Hand-over note: monitor arm for office fit-outs

The customer equips offices and home workplaces. He wants a monitor arm that clamps to the rear edge of a desk, carries one flat screen and frees the space under it. Volume is 50,000 a year.

**Screen**
- Up to 10 kg, centre of gravity up to 30 mm in front of its mounting face.
- VESA hole squares of 75 and 100 mm, M4 screws.
- One person must be able to hang it.

**Movement**
- Mounting face can come at least 370 mm forward of the desk's rear edge, and go back to within 200 mm of it.
- Height travel of 250 mm. Users change the height a few times a year and can hold the screen while they do.
- Tilt 15 degrees up and down, swivel 180 degrees in all, landscape to portrait.
- It must stay put wherever it is left over the desk, including straight out to either side.

**Desk**
- Tops 20 to 50 mm thick, undrilled, clamped by hand without tools.
- Desks stand against walls: the clamp may stand out no more than 10 mm behind the edge.
- Knees go underneath: nothing lower than 90 mm below the underside of the top.

**Other points**
- Dry, heated rooms.
- Two cables, about 6 mm thick, must be led from the screen down to the desk.
- Arm mass under 2.8 kg, because it goes out by parcel.
- All black.
- Cost aim: 13 euros ex works, packed. He sells on price and will drop comfort features before he pays more.

---

## What 10 kg does at full stretch

I take the screen as 100 N. With the layout below, its centre of gravity lies 34 + 140 + 140 + 34 + 18.5 + 30 = 397 mm from the upright's axis. That gives 40 N·m at the foot, or about 42 with the arm's own weight. Working inwards, the head must hold 100 N x 48.5 mm = 4.9 N·m in tilt, the elbow sees 22 N·m and the shoulder 36 N·m.

With the screen over the desk, the worst case for the clamp is the arm straight out sideways: the screw then pulls only 37 mm inside the edge that the clamp tips over, against 43 mm with the arm straight forward.

## No counterbalance

A sprung arm would let the screen float. On a 280 mm arm it must balance 28 N·m, which on a 30 mm crank takes a spring of about 930 N, plus parallel links and an adjuster. For a height changed a few times a year, the cost aim rules that out. I use a fixed pole with a collar that pinches it, and rigid links that swing about upright axes, so weight does not drive them.

One long link would reach far enough, but swinging it back carries the screen 280 mm to the side. Two links of 140 mm between axes fold instead. The outer link lies above the inner one, so they pass.

## Gripping the desk

The bracket is one C of 5 mm S355 plate, 78 mm wide. Two bolted angles would add screws and an assembly step. Its back adds 5 mm behind the desk.

The screw sits 46 mm from the middle of the back plate, so 1500 N bends the back with 69 N·m. The stress is about 216 MPa with the direct pull, or 324 under a firm 3 N·m on the knob. Plate of 4.5 mm would then reach about 397 MPa, past the 355 MPa yield point. At the inner skin of the bends the curve adds nearly 30%, so a firm hand makes them settle a little the first time. The full section gives way only at 173 N·m, against 104.

The 1500 N comes from the sideways case. The foam pad is 74 mm wide, so the clamp resists with 1500 N x 37 mm = 55 N·m. The load tips it with 100 N x 360 mm = 36 N·m, or about 38 with the arm's weight. An M8 screw needs about 2 N·m for this force, which a 54 mm knob allows by hand.

The screen can also be swung straight back off the desk. The screw therefore sits 36.5 mm inside the pad's rear edge, where the clamp resists 55 N·m and 37 act. At 14 mm it would resist only 21, and the screen could tip off.

The opening is 64 mm. Pad, pressure plate and washer take 8 mm, which leaves 56 mm for the desk. The 66 mm screw can close the clamp completely, and its flat knob ends 79 mm below the desk's underside.

## Pole, weld and collar

The pole is 30 x 2 mm S235 tube, standing 365 mm above the bracket. Plain bending is low: 42 N·m on 1155 mm³ is 36 MPa. The foot matters more, because the thin plate flexes round it. The tube passes through the bracket and is welded from below into a 2.5 mm countersink, dressed flush so that the foam pad lies flat. The jaw covers this weld from 64 mm below, so torch and grinder must lean in from the front and sides; the rear of the groove is the hardest to fill.

The collar is die-cast zinc, because sleeve, ears, lugs and pockets then come from one tool and only the bores and the slit are machined. Its bore is 30.35 mm. With 0.07 mm of powder a side the pole measures 30.14 mm, which leaves 0.21 mm to slide. Between the ears the sleeve thins to about 2.8 mm so that it closes easily.

A bought M6 clamping lever pulls the lugs together against a steel nut. I estimate 1850 N from 45 N on the handle, of which about 450 N closes the sleeve. The remaining 1400 N, pressing on two sides at a friction of 0.15, holds 420 N against roughly 120 N of weight.

## Links that stay light

Each link is 30 x 15 x 1.5 mm steel tube, coped and welded to turned bosses of 20 mm. Solid bar would add about 0.3 kg a link and take the arm to 3.2 kg, over the limit.

At elbow and wrist a 12 mm pin runs in two plastic bushes about 19 mm apart. The elbow's 22 N·m becomes 1200 N on each bush, or 7 MPa, and bends the pin at its root with about 133 MPa. The pins are cold-headed bolt steel.

Three disc springs, set to about 970 N, press each joint's faces together and give steady drag. At elbow and wrist a keyed brass washer stops swinging from undoing the screw. At the shoulder a bolt slides in both ears and is drawn down on the link, so the link can go in with 1 mm to spare.

## One ball for tilt and portrait

Separate hinges for tilt and rotation would need two more friction joints. A 36 mm ball does both. It is clamped between a dome drawn into the VESA plate and a pressed steel ring.

Three screws on disc springs give 3 x 325 = 975 N. Two faces at a friction of 0.15 and 18 mm radius hold at least 5.3 N·m. The sloping seats wedge and should raise this to about 7.3. A 24 mm ball would hold two thirds of that, 4.9 N·m, with nothing spare.

The ball is two ribbed halves of glass-filled nylon, since a solid one would sink and cool slowly. They are drawn onto a tapered square on the zinc knuckle. The ring's opening is 26 mm and the stem 16 mm, which sets the tilt.

The plate is 115 mm square and 2 mm thick. The upper two holes of both squares are open slots, so a screen with two screws started can be hung in them.

## Making 50,000 a year

- **Bracket, pressure plate, VESA plate, ring:** stamped and formed, with inside bends of at least one thickness.
- **Screws, bolt, pins:** cold-headed, so diameters step down from the head or collar.
- **Collar, knuckle:** die cast with draft, then bored; the collar is also slit and the knuckle tapped.
- **Knob, ball halves, caps, clips:** injection moulded with even walls.
- **Bought:** lever, bushes, disc springs, plain washers, nuts, E-clip and screws, all in standard sizes.

In dry rooms, powder on mild steel and blackened screws, pins and springs are enough. Two acetal clips on the pole and one at the elbow lead the cables.

## Order of assembly

1. Weld pole to bracket and bosses to tubes; dress, ream and coat.
2. Fit pole cap and foam pad. Run in the screw with its moulded knob, then add washer, pressure plate and E-clip.
3. Press the bushes into both links, one pin into the inner link and the other into the knuckle.
4. Press three nuts into the VESA plate. Thread the ring over the knuckle, screw on the ball, and draw plate and ring together.
5. Press the nut into the collar and fit the lever. Join inner link to collar, outer link to inner link, and head to outer link. Set the drags and press in the caps.
6. Push on the clips, slide the arm onto the pole and lock it.

## Check against the brief

- **10 kg, staying put over the desk:** missed as long as a slack lever lets the screen drop; see the ring below. With the lever tight the sums hold, with a factor of 1.45 at the clamp sideways and 1.1 to 1.5 at the ball; to be tested. The 1.1 rests on an assumed friction of 0.15, so the ball's hold isn't shown until then.
- **VESA 75 and 100:** met, both squares have 6.5 mm holes and slots for the M4 screws.
- **Hung by one person:** met for both squares by their open slots. With closed holes, the screen would have to be held while its first screws start.
- **370 mm forward:** met, 416 mm.
- **Within 200 mm of the edge:** met, about 160 mm.
- **Height travel 250 mm:** met, 270 mm with both clips on the pole. Of this, 20 mm is kept for the ring and the thicker ears asked for below. A pole of 305 mm would give only 210 mm, so I accept the longer one, though the welded frame is the longest piece to coat and pack. The plate's centre reaches 435 mm above the desk.
- **Tilt 15 degrees:** met, 16.7 as normally coated and 15.9 with the thickest coat and the opening off centre. A socket ring with a 25.5 mm opening would leave 14.9 at worst.
- **Swivel 180 degrees:** met, 230 for the bare head and still over 180 with a wide flat screen, which meets the outer link first. **Portrait:** met, rotation has no stop.
- **Desks 20 to 50 mm, clamped by hand:** met, up to 56. **Behind the edge:** met, 5 mm, or about 7 mm if a sharp desk corner stops in the bracket's bend. The collar's lever reaches 14.5 mm when it points rearward, so against a wall it must be parked up or down. **Below the top:** met, 79 mm.
- **Cables:** the clips take both 6 mm cables, in channels 18 mm wide on the pole and a 19.8 mm loop at the elbow. Their grip is light, an estimated 2.4 N on the pole; to be tested.
- **Under 2.8 kg:** met by the sum of the pieces, about 2.6 kg. That leaves 0.18 kg for the ring and the thicker ears; a 6 mm bracket would leave them only 0.05.
- **All black:** met. The socket screws, the lever's stud, the pivot pins and the disc springs are ordered blackened, since zinc plate or grey phosphate would show. The brass washers lie hidden under the caps.
- **13 euros:** not costed; pieces, welding, coating, assembly and packing must be priced before release. The missing counterbalance, one-piece bracket, stamped head and standard bought parts serve it.

Weak spots:

- The tube's skin beside the pole weld is the first place to tire. With 4.5 mm plate I estimate some 19,000 full swings from side to side at full reach and load. If it cracks the screen falls, so that is too little. The 5 mm plate flexes about a quarter less there; whether that is enough has to be worked out. The first welds must be sectioned and an endurance test run.
- Zinc creeps, so the lever needs retightening now and then. A slack one lets the screen drop, so a hand-screwed ring under the collar must carry the 120 N alone. How it grips the coated pole that hard by hand, without denting the 2 mm wall, has to be worked out. The roots of the collar's ears just reach yield when it is locked hard. They carry the screen and must be thickened, by a sum that counts creep.
- The ball's three screws are set by feel. Turned on after the discs are flat, they dish the ring. A stop that seats each screw before that is not in the model yet and must be added before release.

The ring under the collar, the thicker ears and the stops for the ball's screws are not in the model that follows yet. I hold back its release until they are, and until the sum for the pole's weld and the costing are done.

design.py (build123d, millimetres) builds the pieces and their assembly, and ends with product, the parts list, where each made piece names the folder of its shop programs. Its other words: bodies: what moves as one, the first standing still; joins: how the copies of a body hold; joints: a tree, each at 0 in the pose drawn; flexible: thin and springy; stops: copies that meet at the end of a range; loops: pins that close a linkage; order: each copy with the way it comes from, and how far; show: about six seconds of the product at work; stands: false if it is held, hung or bolted down; mounted: what a wall, door or bench holds; carries: the load of its use; yearly: how many are made in a year; spec: the ratings, loads, sizes and flows of such a product; turn: leaves its place by turning. Part 1 of 2:

FILE: design.py
"""Desk-clamp monitor arm: pole, pinch collar, two swivel links and a ball head for VESA 75 and 100."""
from math import asin, cos, degrees, radians, sin, sqrt, tan

from build123d import *


# Clamp bracket
CLAMP_STEEL = "structural steel S355"
TOP = 110  # height of its upper face
CLAMP_W, CLAMP_H, CLAMP_T, CLAMP_CORNER = 78, 74, 5, 3
CLAMP_BEND = CLAMP_T
CLAMP_FRONT, CLAMP_BACK, JAW_FRONT, SCREW_Y = -43, 54.5, -18, 6  # from the pole's axis
POLE_HOLE, POLE_SUNK, WELD_GROOVE = 30.2, CLAMP_T, 2.5  # the pole goes through this hole; the weld fills a countersink coined from below
JAW_COLLAR = 1.5  # drawn collar that lengthens the jaw's thread
FOAM_T, FOAM_INSET, FOAM_FRONT = 1, 2, -37  # desk pad

# Clamp screw (M8), knob and pressure plate
SCREW_D, SCREW_PITCH, SCREW_L = 8, 1.25, 66
SCREW_AF, SCREW_HEAD = 12, 4  # hexagon inside the knob
TIP_D, TIP_L, TIP_HOLE = 5, 5.7, 5.3
GROOVE_AT, GROOVE_D, GROOVE_W = 3.8, 4, 0.75  # for a DIN 6799 E-clip, pushed on from the side
KNOB_R, KNOB_TIP, KNOB_WAIST, KNOB_H, KNOB_DOME = 27, 4.5, 11.5, 8, 120
KNOB_WALL, KNOB_RIB, KNOB_BOSS, KNOB_COVER, KNOB_TURN = 2, 1.4, 10, 2, -5
PAD_L, PAD_W, PAD_H, PAD_T, PAD_RIM = 73, 38, 6, 2.5, 5
PAD_RISE, PAD_BEND = 28, 5  # slope and bend of the dish
PAD_GAP = 25  # the desk that the clamp is set for

# Pole and its clips
POLE_D, POLE_L = 30, 365  # precision tube, EN 10305-2; its length above the bracket
POLE_WALL = 2
CAP_T, CAP_DOME = 1, 0.4
CAP_WALL, CAP_SLIT = 1.2, 2  # four springy fingers with a bead near their tips
POLE_SPIGOT = (POLE_D - 2 * POLE_WALL, 10, 0.6)  # bore, depth, and the bead's oversize
CLIP_H, CLIP_WALL, CLIP_MOUTH = 19, 1.6, 18
CLIP_GRIP, ELBOW_GRIP = 0.8, 0.6  # the clips are drawn free, this far into what they grip
CLIP_SLOPE, CLIP_WINDOW, CLIP_TURN, CLIP_HEIGHTS = 4.5, (16, 8), 14, (135.5, 32.5)
CHANNEL_R, CHANNEL_Y, CABLE_SLIT = 9, 19, 4  # cable channel behind the ring, and the slit that cables are pressed through

# Links
LINK_L, LINK_H, OUTER_TURN = 140, 30, 55  # the weld beads at the bosses are left off
LINK_W, LINK_WALL, LINK_CORNER, VENT_D = 15, 1.5, 2, 3
BOSS_D, BOSS_L, SHOULDER_L, EDGE = 20, 46, 35, 0.5
BOSS_BORE, WELL_D, WELL_H, SHOULDER_BORE = 14, 17, 12, 12
BOSS_SPIGOT = (WELL_D, 6.5, 0.4)

# Stacks of DIN 2093 A disc springs: bore, outside, thickness, free height, number in series, squeeze of each
# Each disc is drawn free, and its squeeze into the next one
PIVOT_DISCS = (8.2, 16, 0.9, 1.25, 3, 0.25)  # 970 N at 0.75 of 1.05 travel
SOCKET_DISCS = (5.2, 10, 0.5, 0.75, 5, 0.19)  # 325 N at 0.95 of 1.25 travel
PIVOT_STACK, SOCKET_STACK = (count * (height - squeeze) for *_, height, count, squeeze in (PIVOT_DISCS, SOCKET_DISCS))
NOSE_D, END_TAP, END_DRILL = 8, 14, 18  # each pin's nose guides its discs and is tapped M6

# Elbow and wrist pivots: the screw seats on the pin's nose, and is backed off for less drag
PIVOT_BUSH, FLANGE_T = (12, BOSS_BORE, 15), 1  # ISO 3547 sizes: bore, outside, length
JOURNAL_D, JOURNAL_L, WEAR = 11.95, FLANGE_T + BOSS_L - WELL_H, 0.5  # the pins' steps stand back by WEAR
SQUARE, SQUARE_R, KEYED_D, KEYED_T, KEYED_HOLE = 9, 1.2, 16.5, 2, 9.1
SHAFT_L = JOURNAL_L + KEYED_T + PIVOT_STACK
PIN_SEAT, PIN_COLLAR, PIN_KNURL = 28, 3, 10
PIN_SEAT_D = BOSS_BORE + 0.02  # a light fit that only locates; a straight knurl under the collar keys it

COLLAR_AT, COLLAR_D, COLLAR_H, SHOULDER_Y, EAR_R = 200, 39, 57, -34, 10.5
EAR_GAP, EAR_PAD, WAIST_D, WAIST_END, WAIST_R = 42, 2, 36, -7, 3  # between the ears the sleeve is thinner, and closes easily
COLLAR_BORE = 30.35  # slides on the largest pole with the thickest powder coat; drawn as bored, the lever closes it
SLIT, LUG_Y, LUG_H, LUG_X, LUG_R = 3, 22, 48, 8.5, 8.5  # pinch lugs
LUG_BOSS_D, LUG_REACH, LUG_HOLE = 15, 11.5, 6.6  # seats for the lever and its nut
NUT_AF, NUT_H, NUT_SEAT = 10, 5.2, 6.5  # a steel ISO 4032 M6, pressed into the far lug

# Shoulder pivot: the bolt slides in both ears, and a screw on disc springs under the lower ear draws its neck down on the link
SHOULDER_BUSH, DISC_ROOM, DISC_SUNK = (10, SHOULDER_BORE, 10), 16.3, 5
BOLT_D, NECK_D, BOLT_PLAY = 10, 13, 0.05
BOLT_AF, BOLT_HEAD_H, BOLT_PROUD, BOLT_DIMPLE = 14, 3, 0.75, 6  # its head lies in a pocket, which keeps it from turning
BOLT_POCKET = BOLT_AF + 0.4  # as cast and coated, it lets the head slide while the reamed bore guides the neck
BOLT_RESERVE = 0.25  # the screw can go this much further, to 1220 N, before it seats on the nose
WASHERS = {5: (5.3, 10, 1), 6: (6.4, 12, 1.6), 10: (10.5, 20, 2)}  # ISO 7089: bore, outside, thickness
PAD_FACE, DISC_SEAT = EAR_PAD - EAR_GAP / 2, DISC_SUNK - COLLAR_H / 2
NECK_FOOT = PAD_FACE + SHOULDER_L + 2 * FLANGE_T + WASHERS[10][2]  # 1 under the upper ear, so the link slides in freely
NECK_L = COLLAR_H / 2 + BOLT_PROUD - BOLT_HEAD_H - NECK_FOOT
SHANK_L, BOLT_L = NECK_FOOT - DISC_SEAT - WEAR, NECK_FOOT - DISC_SEAT + PIVOT_STACK - BOLT_RESERVE

# Clamping lever, M6
LEVER_L, LEVER_STUD, LEVER_SEAT, LEVER_HUB, LEVER_HUB_H, LEVER_BUTTON = 42, 25, 2.5, 15.5, 20.5, 3

# Elbow clip
LOOP_D, LOOP_OFF, LOOP_TURN, MOUTH_TURN, MOUTH_ANGLE, LIP_D, ELBOW_CLIP_DROP = 23, 21.5, 228, 102, 102, 2.6, 2.5
LOOP_SLIT, LOOP_SLIT_TURN = 1.5, -147  # the loop is a hook, whose end springs aside for cables

# Head; heights are from the ball's centre toward the screen
VESA_SMALL, VESA_LARGE, VESA_HOLE = 75, 100, 6.5  # VESA MIS-D, for M4 screws
PLATE, PLATE_T, PLATE_CORNER, PLATE_FACE, HEAD_TURN = 115, 2, 5, 18.5, 5
DISH_FLOOR, DISH_R, DISH_RIM_R, DISH_BEND, DOME_BEND, OPENING_D = 9, 34, 39.5, 6, 2, 24.5
SOCKET_SCREW_R, CLINCH_HOLE = 25.5, 6.4
BALL_R, BALL_WELL, BALL_HOLE_D, BALL_HOLE_R = 18, 14.2, 3, 11.7
BALL_WALL, BALL_RIB, BALL_HUB_WALL, BALL_FLOOR, BALL_WEB, BALL_SCREW_HOLE = 3, 1.6, 2, 8, 3, 6.4
RING_D, RING_FACE, RING_HOLE, RING_OPENING_D, TILT = 64, -3.8, 5.5, 26, 17  # the socket ring's opening meets the stem at full tilt; their coats take a little off it
HUB_D, HUB_FOOT, STEM_D, BALL_OFF, CORE_D = 22, 8.5, 16, 34, 4.1  # knuckle
PEG, PEG_R, PEG_TAPER = 12.5, 3, 2  # the stem is a slim cone that ends in a tapered square; the ball halves are drawn tight on both
PEG_L = 2 * BALL_FLOOR - BALL_WEB - WEAR  # short of the front half's web, so that the screw clamps the ball

DRAFT, FINE_DRAFT, PRESS = 1, 0.7, 0.09  # PRESS: the interference of plastic pieces
SLOPE = tan(radians(DRAFT))
UP = (Align.CENTER, Align.CENTER, Align.MIN)
DOWN = (Align.CENTER, Align.CENTER, Align.MAX)


def hexagon(across_flats, rotation=0):
    return RegularPolygon(across_flats / 2, 6, major_radius=False, rotation=rotation)


def make_bracket():
    back, inner = CLAMP_BACK - CLAMP_T, CLAMP_T - CLAMP_H
    with BuildPart() as bracket:
        with BuildSketch(Plane.YZ):
            with BuildLine():
                FilletPolyline((CLAMP_FRONT, -CLAMP_T), (back, -CLAMP_T), (back, inner), (JAW_FRONT, inner), radius=CLAMP_BEND)
                offset(amount=CLAMP_T, side=Side.LEFT)
            make_face()
        extrude(amount=CLAMP_W / 2, both=True)
        fillet(bracket.edges().filter_by(Axis.Z).filter_by(lambda edge: edge.center().Y < SCREW_Y), CLAMP_CORNER)
        with Locations((0, SCREW_Y, inner)):
            Cylinder((SCREW_D + CLAMP_T) / 2, CLAMP_T + JAW_COLLAR, align=DOWN)
            Cylinder(SCREW_D / 2, CLAMP_T + JAW_COLLAR, align=DOWN, mode=Mode.SUBTRACT)
        with Locations(-Plane.XY.offset(-CLAMP_T)):
            CounterSinkHole(POLE_HOLE / 2, POLE_HOLE / 2 + WELD_GROOVE, CLAMP_T, 90)
    return bracket.part


def make_desk_pad():
    front, back = FOAM_FRONT, CLAMP_BACK - CLAMP_T - CLAMP_BEND - FOAM_INSET
    with BuildPart() as pad:
        with BuildSketch():
            with Locations((0, (front + back) / 2)):
                RectangleRounded(CLAMP_W - 2 * FOAM_INSET, back - front, CLAMP_CORNER)
        extrude(amount=FOAM_T)
    return pad.part


def make_clamp_screw():
    with BuildPart() as screw:
        with BuildSketch():
            hexagon(SCREW_AF)
        extrude(amount=-SCREW_HEAD)
        Cylinder(SCREW_D / 2, SCREW_L, align=UP)
        Cylinder(TIP_D / 2, SCREW_L + TIP_L, align=UP)
        with BuildSketch(Plane.XY.offset(SCREW_L + GROOVE_AT)):
            Circle(TIP_D)
            Circle(GROOVE_D / 2, mode=Mode.SUBTRACT)
        extrude(amount=GROOVE_W, mode=Mode.SUBTRACT)
    return screw.part


def star(inset):
    """The knob's four lobes: round tips joined by hollow arcs."""
    reach = KNOB_R - KNOB_TIP
    hollow = (reach**2 + KNOB_WAIST**2 - sqrt(2) * reach * KNOB_WAIST - KNOB_TIP**2) / (2 * KNOB_TIP - 2 * KNOB_WAIST + sqrt(2) * reach)
    with BuildSketch() as lobes:
        with BuildLine():
            for turn in range(0, 360, 90):
                tips = [Vector(reach, 0).rotate(Axis.Z, turn + side) for side in (0, 90)]
                centres = [Vector(KNOB_WAIST + hollow, 0).rotate(Axis.Z, turn + side) for side in (-45, 45)]
                a, b, c = (tip + (centre - tip).normalized() * (KNOB_TIP - inset) for tip, centre in ((tips[0], centres[0]), (tips[0], centres[1]), (tips[1], centres[1])))
                ThreePointArc(a, Vector(KNOB_R - inset, 0).rotate(Axis.Z, turn), b)
                ThreePointArc(b, Vector(KNOB_WAIST - inset, 0).rotate(Axis.Z, turn + 45), c)
        make_face()
    return lobes.sketch


def make_knob():
    with BuildPart() as pockets:
        extrude(star(KNOB_WALL), -KNOB_H, dir=(0, 0, 1), taper=DRAFT)
        with Locations((0, 0, KNOB_DOME - KNOB_H)):
            Sphere(KNOB_DOME - KNOB_WALL, rotation=(90, 0, 0), mode=Mode.INTERSECT)
        Cone(KNOB_BOSS + KNOB_H * SLOPE, KNOB_BOSS, KNOB_H, align=DOWN, mode=Mode.SUBTRACT)
        for plane in (Plane.XZ, Plane.YZ):  # a rib along each lobe
            with BuildSketch(plane):
                Trapezoid(KNOB_RIB + 2 * KNOB_H * SLOPE, KNOB_H, 90 - DRAFT, align=(Align.CENTER, Align.MAX))
            extrude(amount=KNOB_R, both=True, mode=Mode.SUBTRACT)
    with BuildPart() as knob:
        extrude(star(0), -KNOB_H, dir=(0, 0, 1), taper=DRAFT)
        with Locations((0, 0, KNOB_DOME - KNOB_H)):
            Sphere(KNOB_DOME, rotation=(90, 0, 0), mode=Mode.INTERSECT)
        fillet(knob.faces().filter_by(GeomType.SPHERE).edges(), KNOB_WALL)
        add(pockets.part, mode=Mode.SUBTRACT)
        with Locations((0, 0, -KNOB_COVER)):
            add(make_clamp_screw(), mode=Mode.SUBTRACT)
    return knob.part


def pad_dish(skirt=0.4):
    """The pressure plate as drawn: a flat bottom, a slope, and a rim rolled outward."""
    straight = (PAD_L - PAD_W) / 2
    centre = Vector(PAD_W / 2 - PAD_RIM, PAD_H - PAD_RIM)
    with BuildSketch(Plane.XZ.offset(straight)) as section:
        with BuildLine():
            rim = CenterArc(centre, PAD_RIM, 0, 90 + PAD_RISE)
            foot = rim @ 1 - Vector((rim @ 1).Y - PAD_T, 0) / tan(radians(PAD_RISE)) - Vector(0, (rim @ 1).Y - PAD_T)
            FilletPolyline((0, PAD_T), foot, rim @ 1, radius=PAD_BEND)
            Line(rim @ 0, rim @ 0 - (rim % 0) * skirt)
            offset(amount=PAD_T, side=Side.LEFT)
        make_face()
    with BuildPart() as dish:
        extrude(section.sketch, 2 * straight, dir=(0, 1, 0))
        revolve(section.sketch, Axis((0, -straight, 0), (0, 0, -1)), 180)
        add(dish.part.rotate(Axis.Z, 180))
    return dish.part.rotate(Axis.Z, 90)


def make_pressure_plate():
    with BuildPart() as plate:
        add(pad_dish())
        Hole(TIP_HOLE / 2)
    return plate.part


def make_pole():
    with BuildPart() as pole:
        Cylinder(POLE_D / 2, POLE_SUNK + POLE_L, align=UP)
        Hole(POLE_D / 2 - POLE_WALL)
    return pole.part


def spigot(bore, depth, grip):
    """The outside of a cap's spigot, with a bead near its tip."""
    r, bead = (bore + PRESS) / 2, (bore + grip) / 2
    with BuildPart() as plug:
        with BuildSketch(Plane.XZ):
            Polygon((0, 0), (0, -depth), (r - 0.3, -depth), (bead, 1 - depth), (bead, 2 - depth), (r, 3 - depth), (r, 0), align=None)
        revolve()
    return plug.part


def make_cap(head, bore, depth, grip):
    """A low domed head on a slit spigot that springs against a bore."""
    rim, hollow = (head / 2 - CAP_T * SLOPE, CAP_T), bore / 2 - CAP_WALL
    with BuildPart() as cap:
        with BuildSketch(Plane.XZ) as section:
            with BuildLine():
                Polyline((0, CAP_T + CAP_DOME), (0, 0), (head / 2, 0), rim)
                TangentArc((0, CAP_T + CAP_DOME), rim, tangent=(1, 0))
            make_face()
            fillet(section.vertices().group_by(Axis.Y)[-2], 0.6)
        revolve()
        add(spigot(bore, depth, grip))
        Cone(hollow, hollow - depth * SLOPE, depth, align=DOWN, mode=Mode.SUBTRACT)
        for plane in (Plane.XZ, Plane.YZ):
            with BuildSketch(plane):
                Trapezoid(CAP_SLIT, depth, 90 - 2 * DRAFT, align=(Align.CENTER, Align.MAX))
            extrude(amount=head, both=True, mode=Mode.SUBTRACT)
    return cap.part


def make_pole_cap():
    return make_cap(POLE_D, *POLE_SPIGOT)


def make_boss_cap():
    return make_cap(BOSS_D - 2 * EDGE, *BOSS_SPIGOT)


def make_pole_clip():
    """A ring that springs onto the pole, with a cable channel behind it."""
    r, h = POLE_D / 2 - CLIP_GRIP, CLIP_H / 2
    with BuildPart() as clip:
        with BuildSketch():
            Circle(r + CLIP_WALL)
            SlotCenterPoint((0, CHANNEL_Y / 2), (0, 0), 2 * (CHANNEL_R + CLIP_WALL))
            fillet(vertices().filter_by(lambda v: 1 < v.Y < CHANNEL_Y - 1), CLIP_WALL)
        extrude(amount=h, both=True, taper=FINE_DRAFT)
        with BuildSketch():
            SlotCenterPoint((0, CHANNEL_Y / 2), (0, 0), 2 * CHANNEL_R)
            Circle(r + CLIP_WALL, mode=Mode.SUBTRACT)
            fillet(vertices().group_by(Axis.Y)[0], CLIP_WALL / 2)
            with Locations((0, CHANNEL_Y + CHANNEL_R)):
                Rectangle(CABLE_SLIT, CHANNEL_R)
            Circle(r)
        extrude(amount=h, both=True, taper=-FINE_DRAFT, mode=Mode.SUBTRACT)
        with BuildSketch(Plane.XZ) as mouth:
            Polygon((CLIP_MOUTH / 2, 0), (CLIP_MOUTH / 2 + h * SLOPE, h - CLIP_SLOPE), (POLE_D / 2, h), (0, h), (0, -h), (CLIP_MOUTH / 2 + CLIP_SLOPE, -h), (CLIP_MOUTH / 2 + h * SLOPE, 1.5 - h), align=None)
            fillet(mouth.vertices().filter_by(lambda v: 0 < abs(v.Y) < h), 2.5)
            mirror(about=Plane.YZ)
        extrude(amount=POLE_D, mode=Mode.SUBTRACT)
        with BuildSketch(Plane.YZ):
            SlotOverall(*CLIP_WINDOW)
        extrude(amount=POLE_D, both=True, mode=Mode.SUBTRACT)
    return clip.part


def make_elbow_clip():
    r, h = BOSS_D / 2 - ELBOW_GRIP, CLIP_H / 2
    lips = [Vector(r + LIP_D / 2 + 0.1, 0).rotate(Axis.Z, MOUTH_TURN + side * MOUTH_ANGLE / 2) for side in (-1, 1)]
    with BuildPart() as clip:
        with BuildSketch():
            Circle(r + CLIP_WALL)
            with Locations((LOOP_OFF, 0)):
                Circle(LOOP_D / 2)
            fillet(vertices().filter_by(lambda v: abs(v.Y) > 1), 1.5)
        extrude(amount=h, both=True, taper=FINE_DRAFT)
        with BuildSketch():
            Circle(r)
            with Locations((LOOP_OFF, 0)):
                Circle(LOOP_D / 2 - CLIP_WALL)
                Rectangle(LOOP_D / 2 + 1, LOOP_SLIT, LOOP_SLIT_TURN, align=(Align.MIN, Align.CENTER))
            Polygon((0, 0), *(2 * lip for lip in lips), align=None)
        extrude(amount=h, both=True, taper=-FINE_DRAFT, mode=Mode.SUBTRACT)
        with BuildSketch():
            with Locations(lips):
                Circle(LIP_D / 2)
        extrude(amount=h, both=True, taper=FINE_DRAFT)
    return clip.part


def collar_body():
    """The collar before its bores and its slit are cut."""
    h, root = COLLAR_H / 2, COLLAR_D / 2 - 0.1
    lean = asin((root - EAR_R) / -SHOULDER_Y)
    flank = Vector(cos(lean), -sin(lean))
    with BuildPart() as room:  # for the link, between the ears
        with BuildSketch(Plane.YZ):
            with Locations((WAIST_END, 0)):
                RectangleRounded(2 * COLLAR_D, EAR_GAP, WAIST_R, align=(Align.MAX, Align.CENTER))
        extrude(amount=COLLAR_D / 2 + 1, both=True, taper=-DRAFT)
        Cylinder(WAIST_D / 2, COLLAR_H, rotation=(0, 0, 90), mode=Mode.SUBTRACT)
        fillet(room.faces().filter_by(GeomType.CYLINDER).edges(), 1)
    with BuildPart() as collar:
        with BuildSketch():  # the ears
            with BuildLine():
                side = Line(flank * root, Vector(0, SHOULDER_Y) + flank * EAR_R)
                other = mirror(side, Plane.YZ)
                Line(side @ 0, other @ 0)
                ThreePointArc(side @ 1, (0, SHOULDER_Y - EAR_R), other @ 1)
            make_face()
        extrude(amount=h, both=True)
        Cylinder(COLLAR_D / 2, COLLAR_H, rotation=(0, 0, 90))
        fillet(collar.edges().filter_by(lambda edge: abs(edge.center().Z) > h - 0.01), 1)
        add(room.part, mode=Mode.SUBTRACT)
        with Locations((0, SHOULDER_Y, PAD_FACE)):
            Cylinder(BOSS_D / 2, 2 * EAR_PAD, align=DOWN)
        with BuildSketch(Plane.YZ):
            with Locations((LUG_Y - LUG_R / 2, 0)):
                RectangleRounded(3 * LUG_R, LUG_H, LUG_R)
        extrude(amount=LUG_X, both=True, taper=2 * DRAFT)
        with BuildSketch(Plane.YZ):
            with Locations((LUG_Y, 0)):
                Circle(LUG_BOSS_D / 2)
        extrude(amount=LUG_REACH, both=True, taper=2 * DRAFT)
        with BuildSketch(Plane.YZ):
            with Locations((LUG_Y, 0)):
                Circle(LUG_HOLE / 2)
        extrude(amount=LUG_REACH, both=True, taper=-1.5 * DRAFT, mode=Mode.SUBTRACT)
        with BuildSketch(Plane.YZ.offset(-NUT_SEAT)):
            with Locations((LUG_Y, 0)):
                hexagon(NUT_AF - 0.05, 30)
        extrude(amount=-LUG_REACH, taper=-DRAFT, mode=Mode.SUBTRACT)
        with BuildSketch(Plane.XY.offset(h - BOLT_HEAD_H)):
            with Locations((0, SHOULDER_Y)):
                hexagon(BOLT_POCKET)
        extrude(amount=BOLT_HEAD_H, taper=-2 * DRAFT, mode=Mode.SUBTRACT)
        with BuildSketch(Plane.XY.offset(DISC_SEAT)):
            with Locations((0, SHOULDER_Y)):
                Circle(DISC_ROOM / 2)
        extrude(amount=-DISC_SUNK, taper=-2 * DRAFT, mode=Mode.SUBTRACT)
    return collar.part


def make_collar():
    with BuildPart() as collar:
        add(collar_body())
        Hole(COLLAR_BORE / 2)
        chamfer(collar.edges().filter_by(GeomType.CIRCLE).filter_by(lambda e: abs(e.radius - COLLAR_BORE / 2) < 0.01), EDGE)
        with Locations((0, SHOULDER_Y)):
            Hole(BOLT_D / 2)
            Cylinder(NECK_D / 2, COLLAR_H, align=UP, mode=Mode.SUBTRACT)
        with Locations((0, LUG_Y)):
            Box(SLIT, COLLAR_D, COLLAR_H, mode=Mode.SUBTRACT)
    return collar.part

def make_shoulder_bolt():
    """An indented hexagon head, a neck that bears on the thrust washer, a shank, and a tapped nose."""
    corner, top = BOLT_AF / sqrt(3), NECK_L + BOLT_HEAD_H
    with BuildPart() as bolt:
        with Locations((0, 0, NECK_L)):
            Cylinder(corner, BOLT_HEAD_H, align=UP)
        chamfer(bolt.edges().sort_by(Axis.Z)[-1], 1)
        with BuildSketch():
            hexagon(BOLT_AF)
        extrude(amount=top, mode=Mode.INTERSECT)
        with Locations((0, 0, top)):
            Cone(BOLT_DIMPLE / 2 - 1, BOLT_DIMPLE / 2, 1, align=DOWN, mode=Mode.SUBTRACT)
        Cylinder((NECK_D - BOLT_PLAY) / 2, NECK_L, align=UP)
        Cylinder((BOLT_D - BOLT_PLAY) / 2, SHANK_L, align=DOWN)
        chamfer(bolt.edges().sort_by(Axis.Z)[0], EDGE)
        Cylinder(NOSE_D / 2, BOLT_L, align=DOWN)
        with Locations(bolt.faces().sort_by(Axis.Z)[0]):
            Hole(6 / 2, END_TAP)
            Hole(5 / 2, END_DRILL)
    return bolt.part


TUBE_END = sqrt((BOSS_D / 2) ** 2 - (LINK_W / 2 - LINK_WALL) ** 2)  # from a boss's axis to the sawn end


def make_link_tube():
    with BuildPart() as tube:
        with BuildSketch(Plane.YZ.offset(TUBE_END)):
            RectangleRounded(LINK_W, LINK_H, LINK_CORNER)
            offset(amount=-LINK_WALL, mode=Mode.SUBTRACT)
        extrude(amount=LINK_L - 2 * TUBE_END)
        with Locations((0, 0), (LINK_L, 0)):
            Hole(BOSS_D / 2)
        with Locations((LINK_L / 2, 0)):  # vent for welding
            Cylinder(VENT_D / 2, LINK_H, align=DOWN, mode=Mode.SUBTRACT)
    return tube.part


def make_shoulder_boss():
    with BuildPart() as boss:
        Cylinder(BOSS_D / 2, SHOULDER_L, align=UP)
        chamfer(boss.edges().filter_by(GeomType.CIRCLE), EDGE)
        Hole(SHOULDER_BORE / 2)
    return boss.part


def make_boss():
    with BuildPart() as boss:
        Cylinder(BOSS_D / 2, BOSS_L, align=UP)
        chamfer(boss.edges().filter_by(GeomType.CIRCLE), EDGE)
        with Locations((0, 0, BOSS_L)):
            CounterBoreHole(BOSS_BORE / 2, WELL_D / 2, WELL_H)
    return boss.part


def make_pivot_pin():
    """The pin of elbow and wrist: a knurled seat, a collar, a journal, a square for the keyed washer, and a tapped nose."""
    with BuildPart() as pin:
        Cylinder(PIN_SEAT_D / 2, PIN_COLLAR + PIN_SEAT, align=DOWN)
        chamfer(pin.edges().sort_by(Axis.Z)[0], 1)
        Cylinder(BOSS_D / 2, PIN_COLLAR, align=DOWN)
        fillet(pin.edges().filter_by(GeomType.CIRCLE).group_by(SortBy.RADIUS)[-1], EDGE)
        Cylinder(JOURNAL_D / 2, JOURNAL_L - WEAR, align=UP)
        with BuildSketch():
            RectangleRounded(SQUARE, SQUARE, SQUARE_R)
        extrude(amount=JOURNAL_L + KEYED_T - WEAR / 2)
        Cylinder(NOSE_D / 2, SHAFT_L, align=UP)
        with Locations(pin.faces().sort_by(Axis.Z)[-1]):
            Hole(6 / 2, END_TAP)
            Hole(5 / 2, END_DRILL)
    return pin.part


def make_keyed_washer():
    with BuildPart() as washer:
        with BuildSketch():
            Circle(KEYED_D / 2)
            RectangleRounded(KEYED_HOLE, KEYED_HOLE, SQUARE_R, mode=Mode.SUBTRACT)
        extrude(amount=KEYED_T)
    return washer.part


def peg(size, length):
    """The tapered square on the stem, from its root, with the ball's centre as origin."""
    with BuildPart() as square:
        for height in (0, length):
            less = height * tan(radians(PEG_TAPER))
            with BuildSketch(Plane.XY.offset(height - BALL_FLOOR)):
                RectangleRounded(size - 2 * less, size - 2 * less, PEG_R - less, rotation=45)
        loft(ruled=True)
    return square.part


PEG_END = BALL_OFF - BALL_FLOOR + PEG_L  # from the hub's axis


def knuckle_body():
    """The knuckle's hub, and its cored stem with the peg for the ball."""
    with BuildPart() as knuckle:
        for height in (PIN_SEAT - HUB_FOOT, -HUB_FOOT):
            with BuildSketch():
                Circle(HUB_D / 2)
            extrude(amount=height, taper=2 * DRAFT)
        fillet(knuckle.edges().sort_by(Axis.Z)[-1], 1)
        with BuildSketch(Plane.XZ.offset(BALL_OFF - BALL_FLOOR)):
            Circle(STEM_D / 2)
        extrude(amount=BALL_FLOOR - BALL_OFF, taper=-FINE_DRAFT)
        add(Plane.XZ.offset(BALL_OFF) * peg(PEG, PEG_L))
        with BuildSketch(Plane.XZ.offset(HUB_D / 2)):
            Circle(CORE_D / 2)
        extrude(amount=PEG_END - HUB_D / 2, taper=-FINE_DRAFT, mode=Mode.SUBTRACT)
    return knuckle.part


def make_knuckle():
    with BuildPart() as knuckle:
        add(knuckle_body())
        Hole(BOSS_BORE / 2)
        with Locations(Plane.XZ.offset(PEG_END)):
            Hole(6 / 2, END_TAP)
            Hole(5 / 2, END_DRILL)
    return knuckle.part


def ball_hollow(hub):
    """The cored inside of a ball half, between its shell, its hub and eight ribs."""
    inner = BALL_R - BALL_WALL
    with BuildPart() as hollow:
        with BuildSketch(Plane.XZ):
            Circle(inner)
            Polygon((hub, 0), (inner, 0), (inner, inner), (hub + inner * SLOPE, inner), align=None, mode=Mode.INTERSECT)
        revolve()
        for turn in range(4):
            with BuildSketch(Plane.XZ.rotated((0, 0, 22.5 + 45 * turn))):
                Trapezoid(BALL_RIB + inner * SLOPE, inner, 90 - DRAFT / 2, rotation=180, align=(Align.CENTER, Align.MAX))
            extrude(amount=BALL_R, both=True, mode=Mode.SUBTRACT)
    return hollow.part


def ball_half(well):
    """A ribbed half ball with a round well in its pole."""
    with BuildPart() as half:
        Sphere(BALL_R, 0, 90, align=UP, rotation=(0, 0, 22.5))
        add(ball_hollow(well / 2 + BALL_HUB_WALL), mode=Mode.SUBTRACT)
        with BuildSketch(Plane.XY.offset(BALL_FLOOR)):
            Circle(well / 2)
        extrude(amount=BALL_R, taper=-FINE_DRAFT, mode=Mode.SUBTRACT)
    return half.part


def make_front_half():
    with BuildPart() as half:
        add(ball_half(BALL_WELL))
        add(peg(PEG - PRESS, PEG_L + WEAR), mode=Mode.SUBTRACT)
        Hole(BALL_SCREW_HOLE / 2)
        with PolarLocations(BALL_HOLE_R, 8):
            Cylinder(BALL_HOLE_D / 2, BALL_R, align=UP, mode=Mode.SUBTRACT)
    return half.part


def make_rear_half():
    with BuildPart() as half:
        add(ball_half(STEM_D - PRESS))
        add(peg(PEG - PRESS, PEG_L), rotation=(0, 180, 0), mode=Mode.SUBTRACT)
    return half.part


def dome(height):
    """The outer face of a half socket, from its pole down to a flange at that height; returns the flange's start."""
    r = BALL_R + PLATE_T
    angle = degrees(asin((height + DOME_BEND) / (r + DOME_BEND)))
    CenterArc((0, 0), r, angle, 90 - angle)
    return CenterArc(Vector(r + DOME_BEND, 0).rotate(Axis.Z, angle), DOME_BEND, 180 + angle, 90 - angle) @ 1


def dome_top(opening):
    """The flat land round a half socket's opening."""
    return Plane.XY.offset(sqrt(BALL_R**2 - (opening / 2) ** 2) + PLATE_T)


def plate_dish():
    """The VESA plate as drawn: flange, dish and dome."""
    with BuildPart() as dish:
        with BuildSketch(Plane.XZ):
            with BuildLine():
                FilletPolyline(dome(DISH_FLOOR), (DISH_R, DISH_FLOOR), (DISH_RIM_R, PLATE_FACE), (PLATE, PLATE_FACE), radius=[DISH_BEND - PLATE_T, DISH_BEND + PLATE_T])
                offset(amount=PLATE_T, side=Side.LEFT)
            make_face()
        revolve()
        with Locations(dome_top(OPENING_D)):
            Cylinder(BALL_R, BALL_R, align=UP, mode=Mode.SUBTRACT)
    return dish.part


def make_vesa_plate():
    upper = [(side * size / 2, size / 2) for size in (VESA_SMALL, VESA_LARGE) for side in (-1, 1)]
    with BuildPart() as plate:
        add(plate_dish())
        with BuildSketch() as outline:
            RectangleRounded(PLATE, PLATE, PLATE_CORNER)
            with Locations(upper):  # open slots to hang the screen in
                SlotCenterPoint((0, 2 * VESA_HOLE), (0, 0), VESA_HOLE, mode=Mode.SUBTRACT)
            fillet(outline.vertices().filter_by(lambda v: v.Y > PLATE / 2 - 1), 1)
            with Locations([(x, -y) for x, y in upper]):
                Circle(VESA_HOLE / 2, mode=Mode.SUBTRACT)
        extrude(amount=2 * BALL_R, mode=Mode.INTERSECT)
        Hole(OPENING_D / 2)
        with PolarLocations(SOCKET_SCREW_R, 3, 90):
            Hole(CLINCH_HOLE / 2)
    return plate.part


def ring_dish(diameter=RING_D):
    with BuildPart() as dish:
        with BuildSketch(Plane.XZ):
            with BuildLine():
                Line(dome(PLATE_T - RING_FACE), (diameter / 2, PLATE_T - RING_FACE))
                offset(amount=PLATE_T, side=Side.LEFT)
            make_face()
        revolve()
        split(bisect_by=dome_top(RING_OPENING_D), keep=Keep.BOTTOM)
    return dish.part


def make_socket_ring():
    with BuildPart() as ring:
        add(ring_dish())
        Hole(RING_OPENING_D / 2)
        with PolarLocations(SOCKET_SCREW_R, 3, 90):
            Hole(RING_HOLE / 2)
    return ring.part


# Bought parts


def make_screw(d, length, head_d, head_h, key, button=False):
    with BuildPart() as screw:
        Cylinder(head_d / 2, head_h, align=UP)
        fillet(screw.edges().sort_by(Axis.Z)[-1], 0.85 * head_h if button else 0.1 * d)
        Cylinder(d / 2, length, align=DOWN)
        chamfer(screw.edges().sort_by(Axis.Z)[0], 0.1 * d)
        with BuildSketch(screw.faces().sort_by(Axis.Z)[-1]):
            hexagon(key)
        extrude(amount=-0.6 * head_h, mode=Mode.SUBTRACT)
    return screw.part


def make_nut():
    with BuildPart() as nut:
        Cylinder(NUT_AF / sqrt(3), NUT_H, align=UP)
        chamfer(nut.edges().filter_by(GeomType.CIRCLE), 0.7)
        with BuildSketch():
            hexagon(NUT_AF)
        extrude(amount=NUT_H, mode=Mode.INTERSECT)
        Hole(6 / 2)
    return nut.part


def make_e_clip():
    with BuildPart() as clip:
        with BuildSketch():
            Circle(9 / 2)
            Circle(GROOVE_D / 2, mode=Mode.SUBTRACT)
            Rectangle(9, 0.85 * GROOVE_D, align=(Align.MIN, Align.CENTER), mode=Mode.SUBTRACT)
        extrude(amount=0.7)
    return clip.part


def make_washer(bore, outside, thickness):
    with BuildPart() as washer:
        Cylinder(outside / 2, thickness, align=UP)
        Hole(bore / 2)
    return washer.part


def make_clinch_nut():
    with BuildPart() as nut:
        Cylinder(8.7 / 2, 2, align=UP)
        Cylinder(CLINCH_HOLE / 2, 0.9, align=DOWN)
        Hole(5 / 2)
    return nut.part


def make_bush(bore, outside, length, flange=0):
    with BuildPart() as bush:
        Cylinder(outside / 2, length - (FLANGE_T if flange else 0), align=DOWN)
        chamfer(bush.edges().sort_by(Axis.Z)[0], 0.4)
        if flange:
            Cylinder(flange / 2, FLANGE_T, align=UP)
        Hole(bore / 2)
        chamfer(bush.edges().filter_by(GeomType.CIRCLE).group_by(SortBy.RADIUS)[0], 0.3)
    return bush.part


def make_disc_spring(bore, outside, thickness, height):
    with BuildPart() as disc:
        with BuildSketch(Plane.XZ):
            Polygon((outside / 2, 0), (outside / 2, thickness), (bore / 2, height), (bore / 2, height - thickness), align=None)
        revolve()
    return disc.part


def disc_stack(bore, outside, thickness, height, count, squeeze):
    """Discs in series, every second one upside down."""
    disc = make_disc_spring(bore, outside, thickness, height)
    return [Pos(0, 0, n * (height - squeeze) + n % 2 * height) * Rot(0, 180 * n, 0) * disc for n in range(count)]


def make_lever_stud():
    with BuildPart() as stud:
        Cylinder(6 / 2, LEVER_STUD, align=DOWN)
        Cylinder(5, 3 * LEVER_SEAT, align=UP)
        Cylinder(2.5, LEVER_HUB_H, align=UP)
        with Locations((0, 0, LEVER_HUB_H - LEVER_BUTTON)):
            Cylinder(5, 2 * LEVER_BUTTON, align=UP)
        fillet(stud.edges().sort_by(Axis.Z)[-1], 1)
        with BuildSketch(stud.faces().sort_by(Axis.Z)[-1]):
            hexagon(3)
        extrude(amount=-2, mode=Mode.SUBTRACT)
    return stud.part


def make_lever_handle():
    with BuildPart() as handle:
        for x, z, width, thickness in ((3, 13.5, 11, 11), (LEVER_L - 7, 23, 7.5, 5.5), (LEVER_L - 4, 23.5, 7.5, 6.5), (LEVER_L, 24.5, 7, 5.5)):
            with BuildSketch(Plane.YZ.offset(x)):
                with Locations((0, z)):
                    RectangleRounded(width, thickness, 2)
        loft(ruled=True)
        fillet(handle.faces().sort_by(Axis.X)[-1].edges(), 1.2)
        with Locations((0, 0, LEVER_SEAT)):
            Cone(LEVER_HUB / 2, LEVER_HUB / 2 - 1, LEVER_HUB_H - LEVER_SEAT, align=UP)
        Cylinder(5.1, 3 * LEVER_SEAT + 0.1, align=UP, mode=Mode.SUBTRACT)
        with Locations((0, 0, LEVER_HUB_H)):
            CounterBoreHole(2.6, 5.1, LEVER_BUTTON + 0.1)
    return handle.part


# Places
FLIP = Rot(0, 180, 0)
PAD_Z = TOP - CLAMP_T - FOAM_T - PAD_GAP - PAD_H
PAD_DROP = PAD_Z - WASHERS[5][2] - (TOP - CLAMP_H + CLAMP_T)  # down to the lower jaw, where a 55 desk goes in
SCREW_Z = PAD_Z - WASHERS[5][2] - SCREW_L
COLLAR_Z = TOP + COLLAR_AT
LINK_Z = COLLAR_Z + PAD_FACE + FLANGE_T + SHOULDER_L / 2
ELBOW_Z = LINK_Z - LINK_H / 2 + BOSS_L + PIN_COLLAR
at_top = Pos(0, 0, TOP)
at_screw = Pos(0, SCREW_Y, SCREW_Z) * Rot(0, 0, KNOB_TURN)
at_clips = [at_top * Pos(0, 0, z) * Rot(0, 0, CLIP_TURN) for z in CLIP_HEIGHTS]
at_collar = Pos(0, 0, COLLAR_Z)
at_shoulder = Pos(0, SHOULDER_Y, LINK_Z) * Rot(0, 0, 180)
at_lever = Pos(LUG_REACH + WASHERS[6][2], LUG_Y, COLLAR_Z) * Rot(0, 90, 0)
at_elbow = Pos(-LINK_L, SHOULDER_Y, ELBOW_Z)
at_outer = at_elbow * Pos(0, 0, FLANGE_T + BOSS_L - LINK_H / 2) * Rot(0, 0, 180 + OUTER_TURN)
at_knuckle = Pos((at_outer * Pos(LINK_L, 0, LINK_H / 2 + FLANGE_T + PIN_COLLAR + HUB_FOOT)).position) * Rot(0, 0, HEAD_TURN)
at_wrist = at_knuckle * Pos(0, 0, -HUB_FOOT - PIN_COLLAR) * FLIP
at_ball = at_knuckle * Pos(0, -BALL_OFF, 0) * Rot(90, 0, 0)
at_bosses = [at_elbow * Pos(0, 0, -PIN_COLLAR) * FLIP, at_elbow * Pos(0, 0, FLANGE_T), at_wrist * Pos(0, 0, FLANGE_T)]
socket_circle = PolarLocations(SOCKET_SCREW_R, 3, 90).locations
at_socket_stacks = [at_ball * place * Pos(0, 0, RING_FACE - PLATE_T) * FLIP for place in socket_circle]
pivots = [at_elbow, at_wrist]
at_pivot_stacks = [*(place * Pos(0, 0, JOURNAL_L + KEYED_T) for place in pivots), at_collar * Pos(0, SHOULDER_Y, DISC_SEAT) * FLIP]

if __name__ == "__main__":
    boss, tube, boss_cap, clip, pin, keyed = make_boss(), make_link_tube(), make_boss_cap(), make_pole_clip(), make_pivot_pin(), make_keyed_washer()
    shoulder_bush, flanged_bush, plain_bush = make_bush(*SHOULDER_BUSH, 18), make_bush(*PIVOT_BUSH, 20), make_bush(*PIVOT_BUSH)
    pivot_screw, socket_screw = make_screw(6, 12, 10.5, 3.3, 4, button=True), make_screw(5, 20, 8.5, 5, 4)
    m6_washer, clinch = make_washer(*WASHERS[6]), make_clinch_nut()
    assembly = Compound(children=[
        at_top * make_bracket(),  # Clamp bracket-1
        at_top * Pos(0, 0, -CLAMP_T - FOAM_T) * make_desk_pad(),  # Desk pad-1
        at_screw * make_clamp_screw(),  # Clamp screw-1
        at_screw * Pos(0, 0, KNOB_COVER) * make_knob(),  # Knob-1
        at_screw * Pos(0, 0, SCREW_L) * make_washer(*WASHERS[5]),  # Tip washer-1
        Pos(0, SCREW_Y, PAD_Z) * make_pressure_plate(),  # Pressure plate-1
        at_screw * Pos(0, 0, SCREW_L + GROOVE_AT) * Rot(0, 0, -KNOB_TURN) * make_e_clip(),  # E-clip-1
        at_top * Pos(0, 0, -POLE_SUNK) * make_pole(),  # Pole-1
        at_top * Pos(0, 0, POLE_L) * make_pole_cap(),  # Pole cap-1
        *[place * clip for place in at_clips],  # Pole clip
        at_collar * make_collar(),  # Collar-1
        *[place * m6_washer for place in (at_lever * Pos(0, 0, -WASHERS[6][2]), at_ball * Pos(0, 0, BALL_FLOOR))],  # Washer
        at_lever * make_lever_stud(),  # Lever stud-1
        at_lever * make_lever_handle(),  # Lever handle-1
        at_collar * Pos(-NUT_SEAT, LUG_Y, 0) * Rot(0, -90, 0) * make_nut(),  # Lever nut-1
        at_collar * Pos(0, SHOULDER_Y, NECK_FOOT) * make_shoulder_bolt(),  # Shoulder bolt-1
        at_shoulder * Pos(0, 0, SHOULDER_L / 2 + FLANGE_T) * make_washer(*WASHERS[10]),  # Thrust washer-1
        *[at_shoulder * side * Pos(0, 0, SHOULDER_L / 2) * shoulder_bush for side in (Pos(), FLIP)],  # Shoulder bush
        at_shoulder * Pos(0, 0, -SHOULDER_L / 2) * make_shoulder_boss(),  # Shoulder boss-1
        *[place * tube for place in (at_shoulder, at_outer)],  # Link tube
        *[place * boss for place in at_bosses],  # Boss
        *[place * Pos(0, 0, BOSS_L) * boss_cap for place in at_bosses],  # Boss cap
        *[place * pin for place in pivots],  # Pivot pin
        at_elbow * Pos(0, 0, -ELBOW_CLIP_DROP) * Rot(0, 0, LOOP_TURN) * make_elbow_clip(),  # Elbow clip-1
        *[place * Pos(0, 0, FLANGE_T) * FLIP * flanged_bush for place in pivots],  # Pivot bush
        *[place * Pos(0, 0, JOURNAL_L - WEAR) * plain_bush for place in pivots],  # Plain bush
        *[place * Pos(0, 0, JOURNAL_L) * keyed for place in pivots],  # Keyed washer
        *[place * disc for place in at_pivot_stacks for disc in disc_stack(*PIVOT_DISCS)],  # Disc spring
        *[place * Pos(0, 0, PIVOT_STACK) * pivot_screw for place in at_pivot_stacks],  # Pivot screw, thread lock
        at_knuckle * make_knuckle(),  # Knuckle-1
        at_ball * FLIP * make_rear_half(),  # Rear ball half-1
        at_ball * make_front_half(),  # Front ball half-1
        at_ball * Pos(0, 0, BALL_FLOOR + WASHERS[6][2]) * make_screw(6, 16, 10, 6, 5),  # Ball screw, thread lock-1
        at_ball * FLIP * make_socket_ring(),  # Socket ring-1
        at_ball * make_vesa_plate(),  # VESA plate-1
        *[at_ball * place * Pos(0, 0, DISH_FLOOR) * clinch for place in socket_circle],  # Clinch nut
        *[place * disc for place in at_socket_stacks for disc in disc_stack(*SOCKET_DISCS)],  # Socket spring
        *[place * Pos(0, 0, SOCKET_STACK) * socket_screw for place in at_socket_stacks],  # Socket screw, thread lock
    ])

POWDER, PLASTIC, BLACK = "black paint", "black plastic", "blackened steel"
LEVER = "adjustable clamping lever M6 x 25, lever 42 mm, zinc"
BUSH = {"material": "filled pa6 with solid lubricant", "finish": PLASTIC}
DISC = {"material": "spring steel 51CrV4", "finish": BLACK, "flexible": True}
PATCH = " with polyamide patch DIN 267-28"  # a locking screw that can be set again and again
Z, SCREW_TURNS = [0, 0, 1], 360 / SCREW_PITCH
SHOULDER_RANGE, ELBOW_RANGE, SWIVEL_RANGE = [-41, 221], [-211, 116], [-155, 75]
EASED = {"lower clip": CLIP_H / 2 - CLIP_HEIGHTS[1], "upper clip": 1.5 * CLIP_H - CLIP_HEIGHTS[0], "lever": 180}


def made(folder, material, finish, **more):
    return {"folder": folder, "material": material, "finish": finish, **more}


def thread(d, pitch, start, end, male=False):
    return {"male": male, "d": d, "pitch": pitch, "from": list(start), "to": list(end)}


def copies(name, *numbers):
    return [f"{name}-{n}" for n in numbers]


def discs(name, stack, number):
    """The copies in the stack of that number."""
    count = stack[4]
    return copies(name, *range((number - 1) * count + 1, number * count + 1))


def pivot_end(number):
    return [*discs("Disc spring", PIVOT_DISCS, number), f"Pivot screw, thread lock-{number}"]


def socket_end(number):
    return [*discs("Socket spring", SOCKET_DISCS, number), f"Socket screw, thread lock-{number}"]


def put(names, way=None, travel=30):
    step = {"put": [names] if isinstance(names, str) else names}
    return step | {"from": list(way), "travel": travel} if way else step


def joint(name, on, moves, place, axis=Z, **more):
    return {"name": name, "type": "hinge", "on": on, "moves": moves, "at": list(place.position), "axis": list(axis), **more}


ABOVE, BELOW, FRONT = (0, 0, 1), (0, 0, -1), Vector(0, -1, 0).rotate(Axis.Z, HEAD_TURN)
INNER_WAY, OUTER_WAY = Vector(-1, 0, 0), Vector(-1, 0, 0).rotate(Axis.Z, OUTER_TURN)

product = {
    "name": "Desk-clamp monitor arm",
    "yearly": 50000,
    "pieces": {
        "Clamp bracket": made("clamp_bracket", CLAMP_STEEL, POWDER, threads=[thread(SCREW_D, SCREW_PITCH, (0, SCREW_Y, CLAMP_T - CLAMP_H), (0, SCREW_Y, -CLAMP_H - JAW_COLLAR))]),
        "Desk pad": made("desk_pad", "foam", "black foam"),

        "Clamp screw": made("clamp_screw", "cold-heading steel C10C", BLACK, threads=[thread(SCREW_D, SCREW_PITCH, (0, 0, SCREW_L), (0, 0, KNOB_COVER), True)]),
        "Knob": made("knob", "PA6-GF30", PLASTIC),

        "Tip washer": {"bought": "ISO7089 M5", "finish": BLACK},
        "Pressure plate": made("pressure_plate", CLAMP_STEEL, POWDER),
        "E-clip": {"bought": "DIN6799 4", "finish": BLACK, "flexible": True},
        "Pole": made("pole", "mild steel S235", POWDER),
        "Pole cap": made("pole_cap", "PP", PLASTIC, flexible=True),
        "Pole clip": made("pole_clip", "acetal (POM)", PLASTIC, flexible=True),
        "Collar": made("collar", "zinc", POWDER),
        "Washer": {"bought": "ISO7089 M6", "finish": BLACK},
        "Lever stud": {"bought": LEVER, "material": "mild steel", "finish": BLACK, "grams": 13, "threads": [thread(6, 1, (0, 0, 0), (0, 0, -LEVER_STUD), True)]},
        "Lever handle": {"bought": LEVER, "material": "zinc die casting", "finish": POWDER, "grams": 30},
        "Lever nut": {"bought": "ISO4032 M6", "finish": BLACK},
        "Shoulder bolt": made("shoulder_bolt", "bolt steel 23MnB4", BLACK),
        "Thrust washer": {"bought": "ISO7089 M10", "finish": BLACK},
        "Shoulder bush": {"bought": "flanged plain bush 10 x 12 x 10, flange 18, plastic", "grams": 0.71, **BUSH},
        "Shoulder boss": made("shoulder_boss", "mild steel S235", POWDER),
        "Link tube": made("link_tube", "mild steel S235", POWDER),
        "Boss": made("boss", "mild steel S235", POWDER),
        "Boss cap": made("boss_cap", "PP", PLASTIC, flexible=True),
        "Pivot pin": made("pivot_pin", "bolt steel 23MnB4", BLACK),
        "Elbow clip": made("elbow_clip", "acetal (POM)", PLASTIC, flexible=True),
        "Pivot bush": {"bought": "flanged plain bush 12 x 14 x 15, flange 20, plastic", "grams": 1.12, **BUSH},
        "Plain bush": {"bought": "plain bush 12 x 14 x 15, plastic", "grams": 0.9, **BUSH},
        "Keyed washer": made("keyed_washer", "brass C260", "brass"),
        "Disc spring": {"bought": "disc spring DIN 2093 A, 16 x 8.2 x 0.9, 1010 N", "grams": 1.05, **DISC},
        "Pivot screw, thread lock": {"bought": "ISO7380 M6x12" + PATCH, "finish": BLACK},
        "Knuckle": made("knuckle", "zinc", POWDER),
        "Rear ball half": made("rear_ball_half", "PA6-GF30", PLASTIC),
        "Front ball half": made("front_ball_half", "PA6-GF30", PLASTIC),
        "Ball screw, thread lock": {"bought": "ISO4762 M6x16" + PATCH, "finish": BLACK},
        "Socket ring": made("socket_ring", "steel DC01", POWDER),
        "VESA plate": made("vesa_plate", "steel DC01", POWDER),
        "Clinch nut": {"bought": "CLINCH M5", "finish": BLACK},
        "Socket spring": {"bought": "disc spring DIN 2093 A, 10 x 5.2 x 0.5, 325 N", "grams": 0.22, **DISC},
        "Socket screw, thread lock": {"bought": "ISO4762 M5x20" + PATCH, "finish": BLACK},
    },
    "bodies": {
        "frame": ["Clamp bracket-1"],
        "clamp screw": ["Clamp screw-1", "Knob-1", "Tip washer-1", "E-clip-1"],
        "pressure plate": ["Pressure plate-1"],
        "upper clip": ["Pole clip-1"],
        "lower clip": ["Pole clip-2"],
        "collar": ["Collar-1", "Washer-1", "Lever nut-1", "Shoulder bolt-1", "Thrust washer-1", *pivot_end(3)],
        "lever": ["Lever stud-1", "Lever handle-1"],
        "inner link": ["Shoulder boss-1", *copies("Shoulder bush", 1, 2), "Link tube-1", "Boss-1", "Boss cap-1", "Pivot pin-1", "Elbow clip-1", "Keyed washer-1", *pivot_end(1)],
        "outer link": ["Link tube-2", *copies("Boss", 2, 3), *copies("Boss cap", 2, 3), *copies("Pivot bush", 1, 2), *copies("Plain bush", 1, 2)],
        "knuckle": ["Knuckle-1", "Pivot pin-2", "Keyed washer-2", *pivot_end(2), "Rear ball half-1", "Front ball half-1", "Washer-2", "Ball screw, thread lock-1"],
        "head": ["VESA plate-1", "Socket ring-1", *copies("Clinch nut", 1, 2, 3), *socket_end(1), *socket_end(2), *socket_end(3)],
    },
    "joins": [
        ["Pole-1", "Clamp bracket-1", "weld"],  # MIG all round from below, in a jig; it fills the groove to its root and is dressed flush
        *[[f"Link tube-{n}", boss, "weld"] for n, boss in ((1, "Shoulder boss-1"), (1, "Boss-1"), (2, "Boss-2"), (2, "Boss-3"))],  # MIG, dressed flush at the bosses' ends
        ["Desk pad-1", "Clamp bracket-1", "glue"],
        ["Knob-1", "Clamp screw-1", "overmould"],
        ["Pole cap-1", "Pole-1", "press"],  # each cap holds by the bead on its springy fingers
        ["Pivot pin-1", "Boss-1", "press"],  # knurled
        ["Pivot pin-2", "Knuckle-1", "press"],  # knurled
        ["Lever nut-1", "Collar-1", "press"],
        ["Elbow clip-1", "Boss-1", "clamp"],  # by its own spring
        *[[f"{half} ball half-1", "Knuckle-1", "press"] for half in ("Rear", "Front")],  # drawn onto stem and peg by the ball screw
        *[[f"Boss cap-{n}", f"Boss-{n}", "press"] for n in (1, 2, 3)],
        *[[f"Shoulder bush-{n}", "Shoulder boss-1", "press"] for n in (1, 2)],  # bushes are sold oversize and drawn as fitted
        *[[f"{kind} bush-{n}", f"Boss-{n + 1}", "press"] for kind in ("Pivot", "Plain") for n in (1, 2)],
        *[[f"Clinch nut-{n}", "VESA plate-1", "press"] for n in (1, 2, 3)],
    ],
    "joints": [
        joint("knob", "frame", "clamp screw", at_screw, type="screw", pitch=SCREW_PITCH, range=[-PAD_DROP * SCREW_TURNS, PAD_GAP * SCREW_TURNS]),
        # The pressure plate is loose on the screw's tip, and turns with it until it meets the desk
        joint("pad", "frame", "pressure plate", at_screw, type="slide", range=[-PAD_DROP, PAD_GAP]),
        # The clips also turn on the pole, and pull off it sideways
        joint("lower clip", "frame", "lower clip", at_clips[1], type="slide", range=[EASED["lower clip"], CLIP_HEIGHTS[0] - CLIP_HEIGHTS[1] - CLIP_H], holds_by=["Pole clip-2", "Pole-1"]),
        joint("upper clip", "frame", "upper clip", at_clips[0], type="slide", range=[EASED["upper clip"], COLLAR_AT - (COLLAR_H + CLIP_H) / 2 - CLIP_HEIGHTS[0]],
              after={"lower clip": EASED["lower clip"]}, holds_by=["Pole clip-1", "Pole-1"]),
        # The collar goes down to the two clips, and on to the bracket when they are pulled off.
        joint("height", "frame", "collar", at_collar, type="turn-slide", range={"slide": [2 * CLIP_H + COLLAR_H / 2 - COLLAR_AT, POLE_L + CAP_T + COLLAR_H / 2 - COLLAR_AT]}, after=EASED, comes_out=True, holds_by=["Collar-1", "Pole-1"]),
        # Pulled outward, the handle also parks at any angle on its stud
        joint("lever", "collar", "lever", at_lever, (1, 0, 0), type="screw", pitch=1, range=[0, 360 * (LEVER_STUD - WASHERS[6][2] - LUG_REACH - NUT_SEAT)], comes_out=True),
        joint("shoulder", "collar", "inner link", at_shoulder, range=SHOULDER_RANGE, holds_by=["Thrust washer-1", "Shoulder bush-1"]),
        # The elbow ends where the head or the wrist meets the pole, and can go further once shoulder and wrist have turned
        joint("elbow", "inner link", "outer link", at_elbow, range=ELBOW_RANGE, holds_by=["Keyed washer-1", "Boss-2"]),
        joint("swivel", "outer link", "knuckle", at_knuckle, range=SWIVEL_RANGE, holds_by=["Keyed washer-2", "Boss-3"]),
        # The plate turns without end
        joint("head", "knuckle", "head", at_ball, FRONT, type="ball", range={"tilt": [-TILT, TILT], "lean": [-TILT, TILT], "turn": [-180, 180]}, holds_by=["Socket ring-1", "Rear ball half-1"]),
    ],
    "stops": [
        {"joint": "pad", "at": PAD_GAP, "between": ["Pressure plate-1", "Desk pad-1"]},
        {"joint": "knob", "at": -PAD_DROP * SCREW_TURNS, "between": ["Tip washer-1", "Clamp bracket-1"]},
        *[{"joint": "shoulder", "at": end, "between": ["Link tube-1", "Collar-1"]} for end in SHOULDER_RANGE],
        *[{"joint": "swivel", "at": end, "between": [f"Socket screw, thread lock-{n}", "Link tube-2"]} for n, end in zip((2, 3), SWIVEL_RANGE)],
        *[{"joint": "head.tilt", "at": end, "between": ["Socket ring-1", "Knuckle-1"]} for end in (-TILT, TILT)],
    ],
    "loops": [{"between": ["clamp screw", "pressure plate"], "type": "ball", "at": [0, SCREW_Y, PAD_Z + PAD_T / 2], "axis": Z}],
